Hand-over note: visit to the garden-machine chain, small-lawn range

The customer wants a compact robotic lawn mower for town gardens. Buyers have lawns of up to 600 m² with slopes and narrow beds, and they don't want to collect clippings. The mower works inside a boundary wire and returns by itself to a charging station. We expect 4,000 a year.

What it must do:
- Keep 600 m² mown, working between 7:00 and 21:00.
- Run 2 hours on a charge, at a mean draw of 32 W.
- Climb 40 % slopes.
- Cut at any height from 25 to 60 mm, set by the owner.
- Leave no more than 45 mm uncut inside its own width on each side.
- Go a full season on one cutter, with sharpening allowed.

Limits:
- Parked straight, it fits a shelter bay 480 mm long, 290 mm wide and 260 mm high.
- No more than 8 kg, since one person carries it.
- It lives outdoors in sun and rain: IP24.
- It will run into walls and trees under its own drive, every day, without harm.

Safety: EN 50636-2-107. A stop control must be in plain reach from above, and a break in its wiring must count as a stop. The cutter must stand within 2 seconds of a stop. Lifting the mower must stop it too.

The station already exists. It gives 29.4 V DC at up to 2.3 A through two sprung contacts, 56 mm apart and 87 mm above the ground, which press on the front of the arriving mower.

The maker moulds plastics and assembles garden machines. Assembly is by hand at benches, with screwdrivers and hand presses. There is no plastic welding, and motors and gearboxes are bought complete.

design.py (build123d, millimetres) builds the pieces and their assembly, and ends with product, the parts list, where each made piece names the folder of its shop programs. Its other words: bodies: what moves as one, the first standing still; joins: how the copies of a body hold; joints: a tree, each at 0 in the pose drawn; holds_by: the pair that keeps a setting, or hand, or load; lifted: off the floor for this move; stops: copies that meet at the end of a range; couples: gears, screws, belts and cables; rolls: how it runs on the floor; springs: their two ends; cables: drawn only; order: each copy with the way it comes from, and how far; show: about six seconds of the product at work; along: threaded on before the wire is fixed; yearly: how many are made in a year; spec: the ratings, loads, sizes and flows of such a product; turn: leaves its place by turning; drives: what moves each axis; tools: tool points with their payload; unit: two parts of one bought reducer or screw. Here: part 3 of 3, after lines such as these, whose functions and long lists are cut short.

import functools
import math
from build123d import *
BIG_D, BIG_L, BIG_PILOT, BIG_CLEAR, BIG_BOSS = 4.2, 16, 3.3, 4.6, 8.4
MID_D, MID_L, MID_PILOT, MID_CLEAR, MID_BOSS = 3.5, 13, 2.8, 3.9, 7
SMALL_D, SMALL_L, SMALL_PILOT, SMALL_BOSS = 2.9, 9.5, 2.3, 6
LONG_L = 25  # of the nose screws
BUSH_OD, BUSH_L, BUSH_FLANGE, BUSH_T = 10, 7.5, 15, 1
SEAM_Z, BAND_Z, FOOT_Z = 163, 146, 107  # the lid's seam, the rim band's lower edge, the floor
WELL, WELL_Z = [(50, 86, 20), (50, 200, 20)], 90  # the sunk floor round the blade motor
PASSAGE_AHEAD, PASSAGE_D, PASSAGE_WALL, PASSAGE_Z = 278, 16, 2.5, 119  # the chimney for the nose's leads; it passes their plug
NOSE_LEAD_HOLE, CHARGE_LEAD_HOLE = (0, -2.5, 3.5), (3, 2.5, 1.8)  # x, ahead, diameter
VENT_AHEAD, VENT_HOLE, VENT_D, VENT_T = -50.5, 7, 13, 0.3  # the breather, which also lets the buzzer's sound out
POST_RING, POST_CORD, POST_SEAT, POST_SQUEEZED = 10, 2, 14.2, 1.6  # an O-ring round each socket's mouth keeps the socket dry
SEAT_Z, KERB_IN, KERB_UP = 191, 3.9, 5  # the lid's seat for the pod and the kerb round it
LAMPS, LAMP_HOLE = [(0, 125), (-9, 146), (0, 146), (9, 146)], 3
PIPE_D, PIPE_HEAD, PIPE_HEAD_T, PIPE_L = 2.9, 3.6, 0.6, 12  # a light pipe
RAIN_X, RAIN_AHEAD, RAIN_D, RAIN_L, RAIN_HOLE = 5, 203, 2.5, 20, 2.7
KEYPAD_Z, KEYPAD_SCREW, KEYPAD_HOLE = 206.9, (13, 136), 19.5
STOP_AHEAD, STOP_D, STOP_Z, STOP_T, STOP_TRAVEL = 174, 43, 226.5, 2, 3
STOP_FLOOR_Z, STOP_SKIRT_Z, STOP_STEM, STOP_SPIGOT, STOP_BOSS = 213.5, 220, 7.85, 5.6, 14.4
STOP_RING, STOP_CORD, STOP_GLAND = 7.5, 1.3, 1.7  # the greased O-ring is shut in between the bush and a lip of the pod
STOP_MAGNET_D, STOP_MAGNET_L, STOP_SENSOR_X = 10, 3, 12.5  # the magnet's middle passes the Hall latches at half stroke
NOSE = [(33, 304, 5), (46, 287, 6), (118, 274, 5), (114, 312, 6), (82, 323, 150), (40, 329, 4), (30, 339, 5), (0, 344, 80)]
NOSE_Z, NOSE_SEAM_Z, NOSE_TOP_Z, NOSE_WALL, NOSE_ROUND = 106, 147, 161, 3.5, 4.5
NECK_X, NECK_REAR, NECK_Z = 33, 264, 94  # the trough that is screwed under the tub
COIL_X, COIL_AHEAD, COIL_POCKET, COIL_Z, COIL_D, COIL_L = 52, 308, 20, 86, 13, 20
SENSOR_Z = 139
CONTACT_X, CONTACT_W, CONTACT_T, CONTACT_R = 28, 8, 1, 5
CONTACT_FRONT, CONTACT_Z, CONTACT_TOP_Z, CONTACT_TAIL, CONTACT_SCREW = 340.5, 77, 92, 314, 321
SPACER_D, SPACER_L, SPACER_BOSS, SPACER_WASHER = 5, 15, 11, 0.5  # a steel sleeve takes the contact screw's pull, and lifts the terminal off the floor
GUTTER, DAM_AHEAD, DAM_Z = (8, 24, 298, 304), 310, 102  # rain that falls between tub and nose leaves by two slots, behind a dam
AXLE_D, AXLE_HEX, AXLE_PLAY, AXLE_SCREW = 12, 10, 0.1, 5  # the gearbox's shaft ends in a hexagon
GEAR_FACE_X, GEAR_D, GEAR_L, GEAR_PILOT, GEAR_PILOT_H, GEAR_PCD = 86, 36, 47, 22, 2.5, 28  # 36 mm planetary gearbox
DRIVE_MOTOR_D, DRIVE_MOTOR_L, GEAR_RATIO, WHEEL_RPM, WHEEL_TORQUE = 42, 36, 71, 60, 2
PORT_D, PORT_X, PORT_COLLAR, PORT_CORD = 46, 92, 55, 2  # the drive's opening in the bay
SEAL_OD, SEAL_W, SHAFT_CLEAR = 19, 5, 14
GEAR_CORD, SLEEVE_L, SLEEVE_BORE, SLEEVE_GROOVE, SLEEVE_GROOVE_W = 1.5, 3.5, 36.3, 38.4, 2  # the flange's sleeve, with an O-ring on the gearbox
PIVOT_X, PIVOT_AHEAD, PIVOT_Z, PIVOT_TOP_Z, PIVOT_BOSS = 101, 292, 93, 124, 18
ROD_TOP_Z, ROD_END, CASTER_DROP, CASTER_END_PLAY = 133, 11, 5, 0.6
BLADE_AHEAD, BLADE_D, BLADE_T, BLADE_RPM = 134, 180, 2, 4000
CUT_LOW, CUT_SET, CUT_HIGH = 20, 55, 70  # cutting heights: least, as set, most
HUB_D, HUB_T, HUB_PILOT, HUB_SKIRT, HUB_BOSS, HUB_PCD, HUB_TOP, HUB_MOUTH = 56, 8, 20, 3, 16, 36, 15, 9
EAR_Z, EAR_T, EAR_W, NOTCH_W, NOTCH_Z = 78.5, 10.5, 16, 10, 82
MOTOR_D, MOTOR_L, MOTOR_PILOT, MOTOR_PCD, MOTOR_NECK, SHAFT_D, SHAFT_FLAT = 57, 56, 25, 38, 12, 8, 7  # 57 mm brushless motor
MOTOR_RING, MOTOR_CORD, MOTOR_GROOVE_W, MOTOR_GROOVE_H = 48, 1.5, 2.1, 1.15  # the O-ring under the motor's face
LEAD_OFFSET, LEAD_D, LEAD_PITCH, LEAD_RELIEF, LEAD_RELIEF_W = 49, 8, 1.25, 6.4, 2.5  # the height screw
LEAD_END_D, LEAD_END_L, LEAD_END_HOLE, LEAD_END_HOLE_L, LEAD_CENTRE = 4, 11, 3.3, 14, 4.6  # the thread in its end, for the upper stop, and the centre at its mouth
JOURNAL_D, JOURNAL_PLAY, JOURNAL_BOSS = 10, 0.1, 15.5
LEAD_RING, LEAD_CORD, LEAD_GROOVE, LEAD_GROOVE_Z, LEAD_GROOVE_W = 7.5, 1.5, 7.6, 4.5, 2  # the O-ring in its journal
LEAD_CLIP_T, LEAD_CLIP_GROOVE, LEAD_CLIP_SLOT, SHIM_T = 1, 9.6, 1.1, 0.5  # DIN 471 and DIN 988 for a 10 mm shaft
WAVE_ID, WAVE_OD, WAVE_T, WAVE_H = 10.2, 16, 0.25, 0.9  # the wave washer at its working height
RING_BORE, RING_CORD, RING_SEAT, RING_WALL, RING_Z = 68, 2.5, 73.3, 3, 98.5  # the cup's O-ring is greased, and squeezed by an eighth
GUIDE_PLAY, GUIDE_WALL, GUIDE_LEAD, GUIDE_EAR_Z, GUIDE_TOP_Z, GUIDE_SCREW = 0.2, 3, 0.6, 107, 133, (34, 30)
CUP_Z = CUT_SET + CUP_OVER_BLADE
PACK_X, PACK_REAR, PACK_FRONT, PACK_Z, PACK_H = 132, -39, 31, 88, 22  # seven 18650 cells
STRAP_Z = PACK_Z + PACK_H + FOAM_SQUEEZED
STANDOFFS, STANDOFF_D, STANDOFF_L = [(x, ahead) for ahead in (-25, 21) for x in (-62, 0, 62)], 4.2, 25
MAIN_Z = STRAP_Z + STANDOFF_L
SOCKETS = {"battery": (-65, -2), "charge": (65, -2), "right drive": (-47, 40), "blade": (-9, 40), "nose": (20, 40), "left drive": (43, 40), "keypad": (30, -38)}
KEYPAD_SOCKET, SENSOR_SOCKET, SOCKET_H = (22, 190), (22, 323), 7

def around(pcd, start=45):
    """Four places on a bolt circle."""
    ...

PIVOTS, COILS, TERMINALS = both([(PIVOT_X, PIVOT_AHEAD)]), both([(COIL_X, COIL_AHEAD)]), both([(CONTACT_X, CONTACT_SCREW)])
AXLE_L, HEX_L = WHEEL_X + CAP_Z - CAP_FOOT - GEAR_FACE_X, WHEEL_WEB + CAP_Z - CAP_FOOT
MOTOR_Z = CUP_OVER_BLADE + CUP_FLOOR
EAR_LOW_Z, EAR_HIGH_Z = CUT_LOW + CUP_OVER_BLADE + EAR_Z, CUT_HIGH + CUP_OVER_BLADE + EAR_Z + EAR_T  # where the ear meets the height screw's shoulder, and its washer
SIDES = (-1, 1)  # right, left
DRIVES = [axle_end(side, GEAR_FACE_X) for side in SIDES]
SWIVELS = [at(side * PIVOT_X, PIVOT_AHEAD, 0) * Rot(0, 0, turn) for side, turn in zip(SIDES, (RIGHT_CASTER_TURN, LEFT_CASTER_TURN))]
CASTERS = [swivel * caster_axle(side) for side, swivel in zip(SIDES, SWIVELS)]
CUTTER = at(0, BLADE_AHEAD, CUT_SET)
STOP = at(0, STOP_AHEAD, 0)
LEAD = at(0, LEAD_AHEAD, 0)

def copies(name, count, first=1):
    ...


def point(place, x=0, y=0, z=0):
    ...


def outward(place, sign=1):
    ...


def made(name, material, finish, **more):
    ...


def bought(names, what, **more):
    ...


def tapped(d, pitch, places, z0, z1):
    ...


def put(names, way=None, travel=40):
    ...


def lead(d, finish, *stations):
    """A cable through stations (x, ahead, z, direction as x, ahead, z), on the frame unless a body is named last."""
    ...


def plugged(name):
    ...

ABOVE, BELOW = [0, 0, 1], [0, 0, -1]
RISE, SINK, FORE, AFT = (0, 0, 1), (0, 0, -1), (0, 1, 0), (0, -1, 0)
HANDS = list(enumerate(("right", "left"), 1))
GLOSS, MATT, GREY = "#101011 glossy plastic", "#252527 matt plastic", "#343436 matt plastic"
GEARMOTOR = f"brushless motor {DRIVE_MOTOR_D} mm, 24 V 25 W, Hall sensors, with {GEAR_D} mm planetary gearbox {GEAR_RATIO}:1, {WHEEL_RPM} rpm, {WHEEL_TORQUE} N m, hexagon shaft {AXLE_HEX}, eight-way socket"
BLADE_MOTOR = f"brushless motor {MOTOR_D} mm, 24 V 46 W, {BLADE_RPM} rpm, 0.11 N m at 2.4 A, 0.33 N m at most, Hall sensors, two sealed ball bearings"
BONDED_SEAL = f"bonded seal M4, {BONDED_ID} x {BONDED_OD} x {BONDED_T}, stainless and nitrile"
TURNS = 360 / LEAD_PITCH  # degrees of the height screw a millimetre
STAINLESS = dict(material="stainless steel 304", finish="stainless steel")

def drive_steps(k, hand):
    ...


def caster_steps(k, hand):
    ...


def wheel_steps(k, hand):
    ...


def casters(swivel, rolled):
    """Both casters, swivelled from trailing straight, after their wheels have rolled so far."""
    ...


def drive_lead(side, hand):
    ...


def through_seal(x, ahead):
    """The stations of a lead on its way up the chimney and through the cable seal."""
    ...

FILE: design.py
def charge_lead(side, finish):
    x, (socket_x, socket_ahead) = side * CHARGE_LEAD_HOLE[0], SOCKETS["charge"]
    return lead(CHARGE_LEAD_HOLE[2], finish, (side * (CONTACT_X - 9.5), CONTACT_SCREW, CONTACT_Z + SPACER_L + SPACER_WASHER + 1.7, (-side, 0, 0)),
                (side * 12, CONTACT_SCREW - 2, DAM_Z - 2, (0, -0.5, 1)), (side * 8, DAM_AHEAD, DAM_Z + 2, (-side * 0.3, -1, 0)), (x, PASSAGE_AHEAD + 12, NECK_Z + 7, AFT), *through_seal(x, CHARGE_LEAD_HOLE[1]),
                (x + 9, PASSAGE_AHEAD - 14, PASSAGE_Z + 19, (0.4, -1, 0)), (52 + side, 205, PASSAGE_Z + 16, (0.2, -1, 0)), (53 + side, 110, PASSAGE_Z + 14, AFT),
                (socket_x + side, 55, MAIN_Z + 22, (0, -1, 0.3)), (socket_x, socket_ahead + 2 * side + 12, MAIN_Z + 26, AFT), (socket_x, socket_ahead + 2 * side, *plugged("charge")[2:]))


def locked(name, count, into):
    """Screws or nuts that are set with thread locker; into names the copy that takes each."""
    return [[copy, into(k), "glue"] for k, copy in enumerate(copies(name, count), 1)]


product = {
    "name": "Robotic lawn mower",
    "yearly": 4000,
    "pieces": {
        **made("Tub", "PA6-GF30", MATT), **made("Lid", "PC-ABS", GLOSS), **made("Top cover", "ASA", GLOSS), **made("Keypad pod", "ASA", GLOSS),
        **made("Gasket", "rubber EPDM", "black rubber"), **made("Pod seal", "rubber EPDM", "black rubber"), **made("Cable seal", "rubber EPDM", "black rubber"),  # 40 Shore A
        **made("Keypad film", "PET", "#2c2c2e plastic"), **made("Stop cap", "ASA", "#d5202c glossy plastic"),
        **made("Stop plunger", "acetal (POM)", "white plastic"), **made("Stem bush", "acetal (POM)", "black plastic"),
        **made("Height screw", "stainless steel 303", "stainless steel", threads=[
            {"male": True, "d": LEAD_D, "pitch": LEAD_PITCH, "from": [0, 0, EAR_HIGH_Z - WELL_Z], "to": [0, 0, EAR_LOW_Z - WELL_Z + LEAD_RELIEF_W]},
            *tapped(LEAD_END_D, 0.7, [(0, 0)], EAR_HIGH_Z - WELL_Z, EAR_HIGH_Z - WELL_Z - LEAD_END_L)]),
        **made("Stop spring", "stainless steel 304", "stainless steel"), **made("Nose", "PA6-GF30", GREY), **made("Nose lid", "PA6-GF30", GREY), **made("Guard", "PA6-GF30", MATT),
        **made("Drive wheel", "PA6-GF30", GREY), **made("Drive tyre", "rubber NR", "#3b3937 rubber"), **made("Hub cap", "PP", GREY),
        **made("Caster wheel", "PA6", MATT), **made("Caster tyre", "rubber NR", "#252527 rubber"),
        **made("Right caster rod", "structural steel S355", "zinc steel"), **made("Left caster rod", "structural steel S355", "zinc steel"),
        **made("Charging contact", "stainless steel 304", "stainless steel"), **made("Drive flange", "aluminium 6061-T6", "aluminium"),
        **made("Motor cup", "aluminium A380", "aluminium", threads=tapped(LEAD_D, LEAD_PITCH, [(0, LEAD_OFFSET)], EAR_Z + EAR_T, EAR_Z)),
        **made("Cup guide", "acetal (POM)", "white plastic"), **made("Blade", "stainless steel 420", "stainless steel"),
        **made("Blade hub", "aluminium 6061-T6", "aluminium", threads=tapped(5, 0.8, around(HUB_PCD), BLADE_T, BLADE_T + HUB_T)),
        **made("Battery strap", "galvanised steel DX51D", "zinc steel"), **made("Battery pad", "foam", "black foam"),
        **made("Main board", "FR4", "green"), **made("Keypad board", "FR4", "green"), **made("Sensor board", "FR4", "green"),
        **bought("Gearbox", GEARMOTOR, material="steel", finish="steel", grams=290, threads=tapped(3, 0.5, around(GEAR_PCD), 0, -8)),
        **bought("Gearbox shaft", GEARMOTOR, material="stainless steel 420", finish="stainless steel", grams=43, threads=tapped(AXLE_SCREW, 0.8, [(0, 0)], AXLE_L, AXLE_L - 14)),
        **bought("Drive stator", GEARMOTOR, material="steel and copper", finish="black paint", grams=235),
        **bought("Drive rotor", GEARMOTOR, material="steel", finish="steel", grams=55),
        **bought("Blade stator", BLADE_MOTOR, material="aluminium, steel and copper", finish="aluminium", grams=460, threads=tapped(4, 0.7, around(MOTOR_PCD), 0, 8)),
        **bought("Blade rotor", BLADE_MOTOR, material="stainless steel 420", finish="stainless steel", grams=140, threads=tapped(4, 0.7, [(0, 0)], 0.5, 13)),
        **bought("Battery", "lithium-ion battery pack 25.9 V 3.0 Ah, seven 18650 cells, with protection board, fuse and thermistor", material="lithium-ion cells in a PVC sleeve", finish="blue plastic", grams=450),
        **bought("Wire coil", "ferrite pick-up coil 13 x 20, 10 mH", material="ferrite and copper", finish="copper", grams=12),
        **bought("Stop magnet", f"ring magnet {STOP_MAGNET_D} x 4 x {STOP_MAGNET_L}, magnetised along, neodymium", material="neodymium magnet", finish="nickel", grams=1.48),
        **bought("Lift magnet", "MAGNET 6x3"),
        **bought("Wheel bush", "flanged plain bush 8 x 10 x 7.5, flange 15, plastic", material="filled pa6 with solid lubricant", finish="dark grey plastic", grams=0.45),
        **bought("Stem circlip, Axle circlip", "shaft circlip DIN 471 8 x 0.8, groove 7.6 x 0.9", material="stainless spring steel 301", finish="stainless steel", grams=0.235, flexible=True),
        **bought("Height circlip", "shaft circlip DIN 471 10 x 1, groove 9.6 x 1.1", material="stainless spring steel 301", finish="stainless steel", grams=0.35, flexible=True),
        **bought("Shaft seal", f"rotary shaft seal {AXLE_D} x {SEAL_OD} x {SEAL_W}, type A, nbr", material="rubber NBR", finish="black rubber", grams=2),
        # O-rings, gasket, seals, foam and tyres are drawn unsqueezed, into what presses them
        **bought("Flange O-ring", f"ORING {PORT_D}x{PORT_CORD}"), **bought("Gearbox O-ring", f"ORING {GEAR_D}x{GEAR_CORD}"), **bought("Cup O-ring", f"ORING {RING_BORE}x{RING_CORD}"),
        **bought("Motor O-ring", f"ORING {MOTOR_RING}x{MOTOR_CORD}"), **bought("Height O-ring", f"ORING {LEAD_RING}x{LEAD_CORD}"), **bought("Stop O-ring", f"ORING {STOP_RING}x{STOP_CORD}"),
        **bought("Cover O-ring", f"ORING {POST_RING}x{POST_CORD}"),
        **bought("Bonded seal ring", BONDED_SEAL, grams=0.1, **STAINLESS), **bought("Bonded seal lip", BONDED_SEAL, material="rubber NBR", finish="black rubber", grams=0.01),
        **bought("Light pipe", f"light pipe {LAMP_HOLE} x {PIPE_L}, with a head, polycarbonate", material="PC", finish="clear", grams=0.1),
        **bought("Vent membrane", f"self-adhesive acoustic vent membrane {VENT_D} mm", material="ePTFE on polyester fleece", finish="white plastic", grams=0.05),
        **bought("Ring terminal", "crimp ring terminal M3, bare, 0.5-1.5 mm2", material="copper, tinned", finish="tin", grams=0.42),
        **bought("Lid screw, Guard screw, Nose lid screw", f"TAPPING {BIG_D}x{BIG_L}", **STAINLESS), **bought("Nose screw", f"TAPPING {BIG_D}x{LONG_L}", **STAINLESS),
        **bought("Cover screw, Pod screw, Stop screw, Flange screw, Guide screw, Strap screw", f"TAPPING {MID_D}x{MID_L}", **STAINLESS),
        **bought("Keypad screw", f"TAPPING {SMALL_D}x{SMALL_L}"), **bought("Rain electrode", f"ISO7380 M{RAIN_D}x{RAIN_L}", **STAINLESS), **bought("Electrode nut", f"ISO4032 M{RAIN_D}"),
        **bought("Gearbox screw", "ISO4762 M3x16", **STAINLESS), **bought("Hub screw", "ISO7380 M4x12", **STAINLESS), **bought("Motor screw, End screw", "ISO7380 M4x10", **STAINLESS),
        **bought("Blade screw, Wheel screw", "ISO7380 M5x10", **STAINLESS), **bought("Contact screw", "ISO7380 M3x25", **STAINLESS), **bought("Contact nut", "ISO10511 M3", **STAINLESS),
        **bought("Contact sleeve", f"round spacer M3 x {SPACER_L}, bore 3.2, outside {SPACER_D}, stainless steel", grams=1.4, **STAINLESS), **bought("Contact washer", "ISO7089 M3", **STAINLESS),
        **bought("Board screw", "ISO7380 M3x6"), **bought("Standoff", f"STANDOFF M3x{STANDOFF_L}"),
        **bought("Stem washer, Axle washer", "ISO7089 M8", **STAINLESS),
        **bought("Height washer", f"shim ring {JOURNAL_D} x {WAVE_OD} x {SHIM_T}, stainless steel, DIN 988", grams=0.48, **STAINLESS),
        **bought("Wave washer", f"three-wave spring washer {JOURNAL_D} x {WAVE_OD} x {WAVE_T}, free height 1.4, 85 N as fitted", material="stainless spring steel 301", finish="stainless steel", grams=0.24, flexible=True),
        **bought("Hub washer, End washer", "large or penny washer ISO7093 M4, 12 x 1, stainless steel", grams=0.8, **STAINLESS),
        **bought("Wheel washer", "large or penny washer ISO7093 M5, 15 x 1.2, stainless steel", grams=1.46, **STAINLESS),
    },
    "bodies": {
        "frame": ["Tub-1"],
        **{f"{hand} wheel": [f"{name}-{k}" for name in ("Gearbox shaft", "Drive wheel", "Drive tyre", "Wheel washer", "Wheel screw", "Hub cap")] for k, hand in HANDS},
        **{f"{hand} rotor": [f"Drive rotor-{k}"] for k, hand in HANDS},
        **{f"{hand} caster": [f"{hand.capitalize()} caster rod-1", f"Stem washer-{k}", f"Lift magnet-{k}",
                              *(copy for name in ("Axle washer", "Stem circlip", "Axle circlip") for copy in copies(name, 2, 2 * k - 1))] for k, hand in HANDS},
        **{f"{hand} caster wheel": [f"Caster wheel-{k}", f"Caster tyre-{k}", f"Hub cap-{k + 2}", *copies("Wheel bush", 2, 2 * k - 1)] for k, hand in HANDS},
        "carrier": ["Motor cup-1", "Motor O-ring-1", "Blade stator-1", *copies("Motor screw", 4)],
        "blade": ["Blade rotor-1", "Blade hub-1", "Hub washer-1", "Hub screw-1", "Blade-1", *copies("Blade screw", 4)],
        "height screw": ["Height screw-1", "Height O-ring-1", "Height washer-2", "Height circlip-1", "End washer-1", "End screw-1"],
        "stop button": ["Stop cap-1", "Stop plunger-1", "Stop magnet-1", "Stop screw-1"],
    },
    "joins": [
        ["Cable seal-1", "Tub-1", "press"], ["Pod seal-1", "Lid-1", "press"],
        ["Keypad film-1", "Keypad pod-1", "glue"], ["Vent membrane-1", "Tub-1", "glue"], ["Battery pad-1", "Battery strap-1", "glue"],
        *[[copy, "Battery strap-1", "press"] for copy in copies("Standoff", len(STANDOFFS))],  # self-clinching
        *locked("Wheel screw", 2, "Gearbox shaft-{}".format), *locked("Gearbox screw", 8, lambda k: f"Gearbox-{(k + 3) // 4}"),
        *locked("Hub screw", 1, "Blade rotor-{}".format), *locked("Blade screw", 4, lambda k: "Blade hub-1"), *locked("Motor screw", 4, lambda k: "Blade stator-1"),
        *locked("End screw", 1, "Height screw-{}".format), *locked("Board screw", len(STANDOFFS), "Standoff-{}".format), *locked("Electrode nut", 2, "Rain electrode-{}".format),
        *[[copy, "Keypad pod-1", "glue"] for copy in copies("Light pipe", len(LAMPS)) + copies("Rain electrode", 2)],  # it seals their holes
        *[[copy, "Nose-1", "press"] for copy in copies("Stem bush", 4)], ["Stem bush-5", "Keypad pod-1", "press"],
        *[join for k, hand in HANDS for join in (
            [f"Shaft seal-{k}", f"Drive flange-{k}", "press"], [f"Drive tyre-{k}", f"Drive wheel-{k}", "press"], [f"Hub cap-{k}", f"Drive wheel-{k}", "snap"],
            [f"Caster tyre-{k}", f"Caster wheel-{k}", "press"], [f"Hub cap-{k + 2}", f"Caster wheel-{k}", "snap"],
            [f"Wheel bush-{2 * k - 1}", f"Caster wheel-{k}", "press"], [f"Wheel bush-{2 * k}", f"Caster wheel-{k}", "press"],
            [f"Lift magnet-{k}", f"{hand.capitalize()} caster rod-1", "glue"], [f"Wire coil-{k}", "Nose-1", "glue"])],
    ],
    "joints": [
        *[joint for k, hand in HANDS for joint in (
            {"name": f"{hand} wheel", "type": "hinge", "on": "frame", "moves": f"{hand} wheel", "at": point(DRIVES[k - 1]), "axis": [1, 0, 0]},
            {"name": f"{hand} rotor", "type": "hinge", "on": "frame", "moves": f"{hand} rotor", "at": point(DRIVES[k - 1], z=-GEAR_L), "axis": [1, 0, 0]},
            # The stem drops when the nose is lifted, and its magnet leaves the Hall sensor.
            {"name": f"{hand} caster", "type": "turn-slide", "on": "frame", "moves": f"{hand} caster", "at": point(SWIVELS[k - 1], z=PIVOT_TOP_Z - BUSH_L), "axis": ABOVE,
             "range": {"slide": [-CASTER_DROP, 0], "turn": [-180, 180]}, "lifted": True, "holds_by": "load"},
            {"name": f"{hand} caster wheel", "type": "hinge", "on": f"{hand} caster", "moves": f"{hand} caster wheel", "at": point(CASTERS[k - 1]), "axis": outward(CASTERS[k - 1], SIDES[k - 1])})],
        # Set from below with a 6 mm key, with the mower switched off; the thread locks itself, and the wave washer brakes it
        {"name": "height screw", "type": "hinge", "on": "frame", "moves": "height screw", "at": point(LEAD, z=WELL_Z), "axis": ABOVE,
         "range": [(CUT_SET - CUT_HIGH) * TURNS, (CUT_SET - CUT_LOW) * TURNS], "holds_by": ["Wave washer-1", "Height washer-2"]},
        {"name": "cutting height", "type": "slide", "on": "frame", "moves": "carrier", "at": [0, -BLADE_AHEAD, GUIDE_EAR_Z], "axis": ABOVE, "range": [CUT_LOW - CUT_SET, CUT_HIGH - CUT_SET]},
        {"name": "blade", "type": "hinge", "on": "carrier", "moves": "blade", "at": point(CUTTER, z=MOTOR_Z), "axis": ABOVE},
        {"name": "stop button", "type": "slide", "on": "frame", "moves": "stop button", "at": point(STOP, z=STOP_FLOOR_Z), "axis": BELOW, "range": [0, STOP_TRAVEL]},
    ],
    "stops": [
        {"joint": "cutting height", "at": CUT_LOW - CUT_SET, "between": ["Motor cup-1", "Height screw-1"]},
        {"joint": "cutting height", "at": CUT_HIGH - CUT_SET, "between": ["Motor cup-1", "End washer-1"]},
        {"joint": "stop button", "at": 0, "between": ["Stop plunger-1", "Keypad pod-1"]},
        {"joint": "stop button", "at": STOP_TRAVEL, "between": ["Stop cap-1", "Stem bush-5"]},
        *[stop for k, hand in HANDS for stop in (
            {"joint": f"{hand} caster.slide", "at": 0, "between": [f"Stem washer-{k}", f"Stem bush-{2 * k - 1}"]},
            {"joint": f"{hand} caster.slide", "at": -CASTER_DROP, "between": [f"Stem circlip-{2 * k}", f"Stem bush-{2 * k}"]})],
    ],
    "couples": [
        *[{"follows": f"{hand} rotor", "drive": f"{hand} wheel", "ratio": GEAR_RATIO, "between": [f"Drive rotor-{k}", f"Gearbox shaft-{k}"], "unit": True} for k, hand in HANDS],
        {"follows": "cutting height", "drive": "height screw", "ratio": -1 / TURNS, "between": ["Motor cup-1", "Height screw-1"]},
    ],
    "drives": [
        *[{"joint": f"{hand} wheel", "by": [f"Drive stator-{k}", f"Drive rotor-{k}"], "rated": WHEEL_TORQUE, "peak": 4.5, "speed": 6 * WHEEL_RPM} for k, hand in HANDS],
        {"joint": "blade", "by": ["Blade stator-1", "Blade rotor-1"], "rated": 0.11, "peak": 0.23, "speed": 6 * BLADE_RPM},
    ],
    "tools": [{"on": "Blade-1", "at": point(CUTTER), "payload_kg": 0}],
    "rolls": {"along": [0, -1, 0], "wheels": [[f"{hand} wheel", f"Drive tyre-{k}"] for k, hand in HANDS]},
    "springs": [{"copy": "Stop spring-1", "from": ["frame", point(STOP, z=STOP_FLOOR_Z)], "to": ["stop button", point(STOP, z=STOP_Z - STOP_T)]}],

    # Rails: 25.9 V from the battery, behind a 6.3 A fuse and the main switch, a FET that the ON/OFF key turns on and the processor holds; when it is off,
    #   bridges, sensors and logic are dead. 1.2 A when mowing, 4.4 A with all motors at their rating and 9 A for a moment;
    #   29.4 V 2.3 A from the station, by the two contacts, a 3 A fuse, a FET and a diode; the processor charges only between 0 and 45 C, and stops when the pack is full;
    #   5 V 0.3 A from the main board's step-down converter, for the motors' Hall sensors; 3.3 V 0.15 A from its regulator, for logic, keypad and nose.
    # Right and left gearmotor (1 A, 2 A peak): an integrated bridge each, sine commutated and chopped at 2.3 A. Blade motor (2.4 A, 5.2 A peak): a controller
    #   with six FETs, which commutates by the Hall sensors and chops at that peak. The processor reads and clears their faults.
    #   One eight-core lead each, with the phases and the Hall sensors; the plugs of blade, wheels, keypad and nose all differ.
    # Stop button: two Hall latches under the keypad board, which conduct while the button is up, so that a broken or unplugged lead is a stop. One tells the
    #   processor. The other clears a flip-flop, which only the START key sets again: it cuts the wheels' bridges, and shorts the blade's windings until then.
    #   There are no other brakes; the blade stands after about 1.2 s. Keys, lamps and rain electrodes share the keypad's ten-core lead.
    # Wire coils and lift sensors: the sensor board and its lead. Tilt sensor, radio and buzzer: on the main board.
    # The leads' plugs are not drawn, nor the battery's thermistor wire
    "cables": [
        lead(4, "red rubber", (-PACK_X / 2, 0, PACK_Z + PACK_H / 2, (-1, 0.8, 0)), (-74, 18, PACK_Z + 13, FORE), (-75, 34.5, STRAP_Z + 4, RISE),
             (-76, 35, MAIN_Z + 8, RISE), (SOCKETS["battery"][0], 16, MAIN_Z + 28, AFT), plugged("battery")),
        drive_lead(-1, "right"), drive_lead(1, "left"),
        # The blade motor's lead makes a loop for the 50 mm of cutting height
        lead(5, "black rubber", (0, BLADE_AHEAD - 8, CUT_SET + MOTOR_Z + MOTOR_L, RISE, "carrier"), (0, BLADE_AHEAD - 32, CUP_Z + NOTCH_Z + 5, AFT, "carrier"),
             (0, BLADE_AHEAD - 44, CUP_Z + NOTCH_Z + 5, AFT, "carrier"), (-30, 74, MAIN_Z + 28, (-1, -0.1, 0.3)), (-48, 57, MAIN_Z + 36, AFT),
             (SOCKETS["blade"][0] - 20, SOCKETS["blade"][1], MAIN_Z + 36, (1, 0, 0)), plugged("blade")),
        lead(4, "grey rubber", (*KEYPAD_SOCKET, KEYPAD_Z - SOCKET_H, SINK), (KEYPAD_SOCKET[0] - 1, KEYPAD_SOCKET[1], SEAT_Z - 4, SINK), (40, 172, 168, (0.4, -1, 0)),
             (50, 120, 160, AFT), (42, 50, 186, AFT), (SOCKETS["keypad"][0], -22, MAIN_Z + 29, AFT), plugged("keypad")),
        lead(NOSE_LEAD_HOLE[2], "grey rubber", (*SENSOR_SOCKET, SENSOR_Z - SOCKET_H, SINK), (14, DAM_AHEAD + 5, FOOT_Z + 1, (-0.7, -0.7, -0.7)), (4, DAM_AHEAD - 4, DAM_Z + 2.5, (-0.5, -1, -0.2)),
             (0, PASSAGE_AHEAD + 9, NECK_Z + 5.5, AFT),
             *through_seal(*NOSE_LEAD_HOLE[:2]), (-6, PASSAGE_AHEAD - 16, PASSAGE_Z + 15, (-0.5, -1, 0)), (-51, 200, PASSAGE_Z + 12, (-0.2, -1, 0)), (-50, 115, FOOT_Z + 21, (0.2, -1, 0)),
             (-5, 78, FOOT_Z + 16, (1, -0.4, 0)), (SOCKETS["nose"][0], SOCKETS["nose"][1] + 25, MAIN_Z + 10, RISE), (SOCKETS["nose"][0], SOCKETS["nose"][1] + 12.5, MAIN_Z + 23, AFT), plugged("nose")),
        charge_lead(1, "red rubber"), charge_lead(-1, "black rubber"),
        *[lead(1.2, "copper", (x + pin, ahead, COIL_Z + NOSE_WALL + COIL_L, RISE), (x + pin, ahead, SENSOR_Z, RISE)) for x, ahead in COILS for pin in (-2.5, 2.5)],
    ],
    "order": [
        put("Tub-1"), put("Vent membrane-1", ABOVE, 70), put("Cable seal-1", ABOVE, 80),
        *[step for k, hand in HANDS for step in drive_steps(k, hand)],
        {"group": "height screw", "steps": [put("Height screw-1"), put("Height O-ring-1", ABOVE, 110)]}, put("@height screw", BELOW, 160),
        put("Height washer-1", ABOVE, 110), put("Wave washer-1", ABOVE, 110), put("Height washer-2", ABOVE, 110), put("Height circlip-1", ABOVE, 110),
        put("Cup O-ring-1", ABOVE, 110), put("Cup guide-1", ABOVE, 110), put(copies("Guide screw", 4), ABOVE, 100),
        {"group": "cup", "steps": [put("Motor cup-1"), put("Motor O-ring-1", ABOVE, 110)]},
        {"group": "carrier", "steps": [put(["Blade stator-1", "Blade rotor-1"]), put("@cup", BELOW, 130), put(copies("Motor screw", 4), BELOW)]},
        put("@carrier", ABOVE, 150), put("End washer-1", ABOVE), put("End screw-1", ABOVE),  # the carrier is drawn down by turning the height screw
        put("Battery-1", ABOVE, 110),
        {"group": "strap", "steps": [put("Battery strap-1"), put(copies("Standoff", len(STANDOFFS)), BELOW), put("Battery pad-1", BELOW)]},
        put("@strap", ABOVE, 90), put(copies("Strap screw", 4), ABOVE, 60), put("Main board-1", ABOVE, 60), put(copies("Board screw", len(STANDOFFS)), ABOVE, 60),
        *[step for k, hand in HANDS for step in caster_steps(k, hand)],
        {"group": "nose", "steps": [
            put("Nose-1"), put(["Stem bush-1", "Stem bush-3"], BELOW), put(["Stem bush-2", "Stem bush-4"], ABOVE),
            put(copies("Charging contact", 2), BELOW), put(copies("Contact screw", 2), BELOW),
            *[put(copies(name, 2), ABOVE, 80) for name in ("Contact sleeve", "Contact washer", "Ring terminal", "Contact nut")],
            put(copies("Wire coil", 2), ABOVE, 70), put("@right caster", BELOW, 70), put("@left caster", BELOW, 70), put(["Stem circlip-2", "Stem circlip-4"], ABOVE),
            put(copies("Lift magnet", 2), ABOVE), put("Sensor board-1", ABOVE), put("Nose lid-1", ABOVE, 60), put(copies("Nose lid screw", 3), BELOW, 90)]},
        put("@nose", BELOW, 140), put(copies("Nose screw", 4), BELOW, 90),
        {"group": "pod", "steps": [
            put("Keypad pod-1"), put("Keypad film-1", ABOVE), put(copies("Light pipe", len(LAMPS)), ABOVE), put("Stop O-ring-1", ABOVE), put("Stem bush-5", ABOVE),
            put("Stop spring-1", ABOVE), put("Stop cap-1", ABOVE), put("Stop plunger-1", BELOW), put("Stop magnet-1", BELOW), put("Stop screw-1", BELOW), put("Keypad board-1", BELOW),
            put(copies("Keypad screw", 2), BELOW), put(copies("Rain electrode", 2), ABOVE), put(copies("Electrode nut", 2), BELOW)]},
        {"group": "lid", "steps": [
            put("Lid-1"), put("Gasket-1", BELOW), put(copies("Cover O-ring", 6), ABOVE), put("Top cover-1", ABOVE),
            put(copies("Cover screw", 6), BELOW, 50), put("Pod seal-1", ABOVE), put("@pod", ABOVE), put(copies("Pod screw", 4), BELOW, 50)]},
        put("Guard-1", BELOW, 90), put(copies("Guard screw", 4), BELOW, 90),
        put("Blade hub-1", BELOW, 50), put("Hub washer-1", BELOW), put("Hub screw-1", BELOW), put("Blade-1", BELOW), put(copies("Blade screw", 4), BELOW),
        *[step for k, hand in HANDS for step in wheel_steps(k, hand)],
        # The lid goes on last, so it comes off for battery and board with all else in place. Each bonded seal rides up on its screw
        put("@lid", ABOVE, 60), put(copies("Bonded seal ring", 8) + copies("Bonded seal lip", 8), BELOW, 160), put(copies("Lid screw", 8), BELOW, 160),
    ],
    "show": [
        {"move": {"height screw": 25 * TURNS, **casters(0, 0)}, "seconds": 1.2},
        {"move": {"roll": 400, "blade": -2880, **casters(0, 400)}, "seconds": 2, "steady": True},
        {"move": {"roll": 320, "blade": -4140, **casters(180, 440)}, "seconds": 0.9, "steady": True},
        {"move": {"roll": 120, "blade": -5580, **casters(180, 640)}, "seconds": 1.1, "steady": True},
        {"move": {"stop button": STOP_TRAVEL, "blade": -5760}, "seconds": 0.4},
        {"move": {"stop button": 0}, "seconds": 0.3},
    ],
    # Loads: the drives' torque, and the nose against a wall with both wheels driving.
    "spec": {"size": [250, 420, 220], "grams": 7150, "volts": 25.9, "watts": 32, "run_hours": 2, "ip": 24,
             "loads": [*({"joint": f"{hand} wheel", "newton_metres": WHEEL_TORQUE} for _, hand in HANDS),
                       {"on": "Nose-1", "newtons": 65, "way": [0, 1, 0], "at": [0, 1 - NOSE[-1][1], (NOSE_Z + NOSE_SEAM_Z) / 2]}]},
}
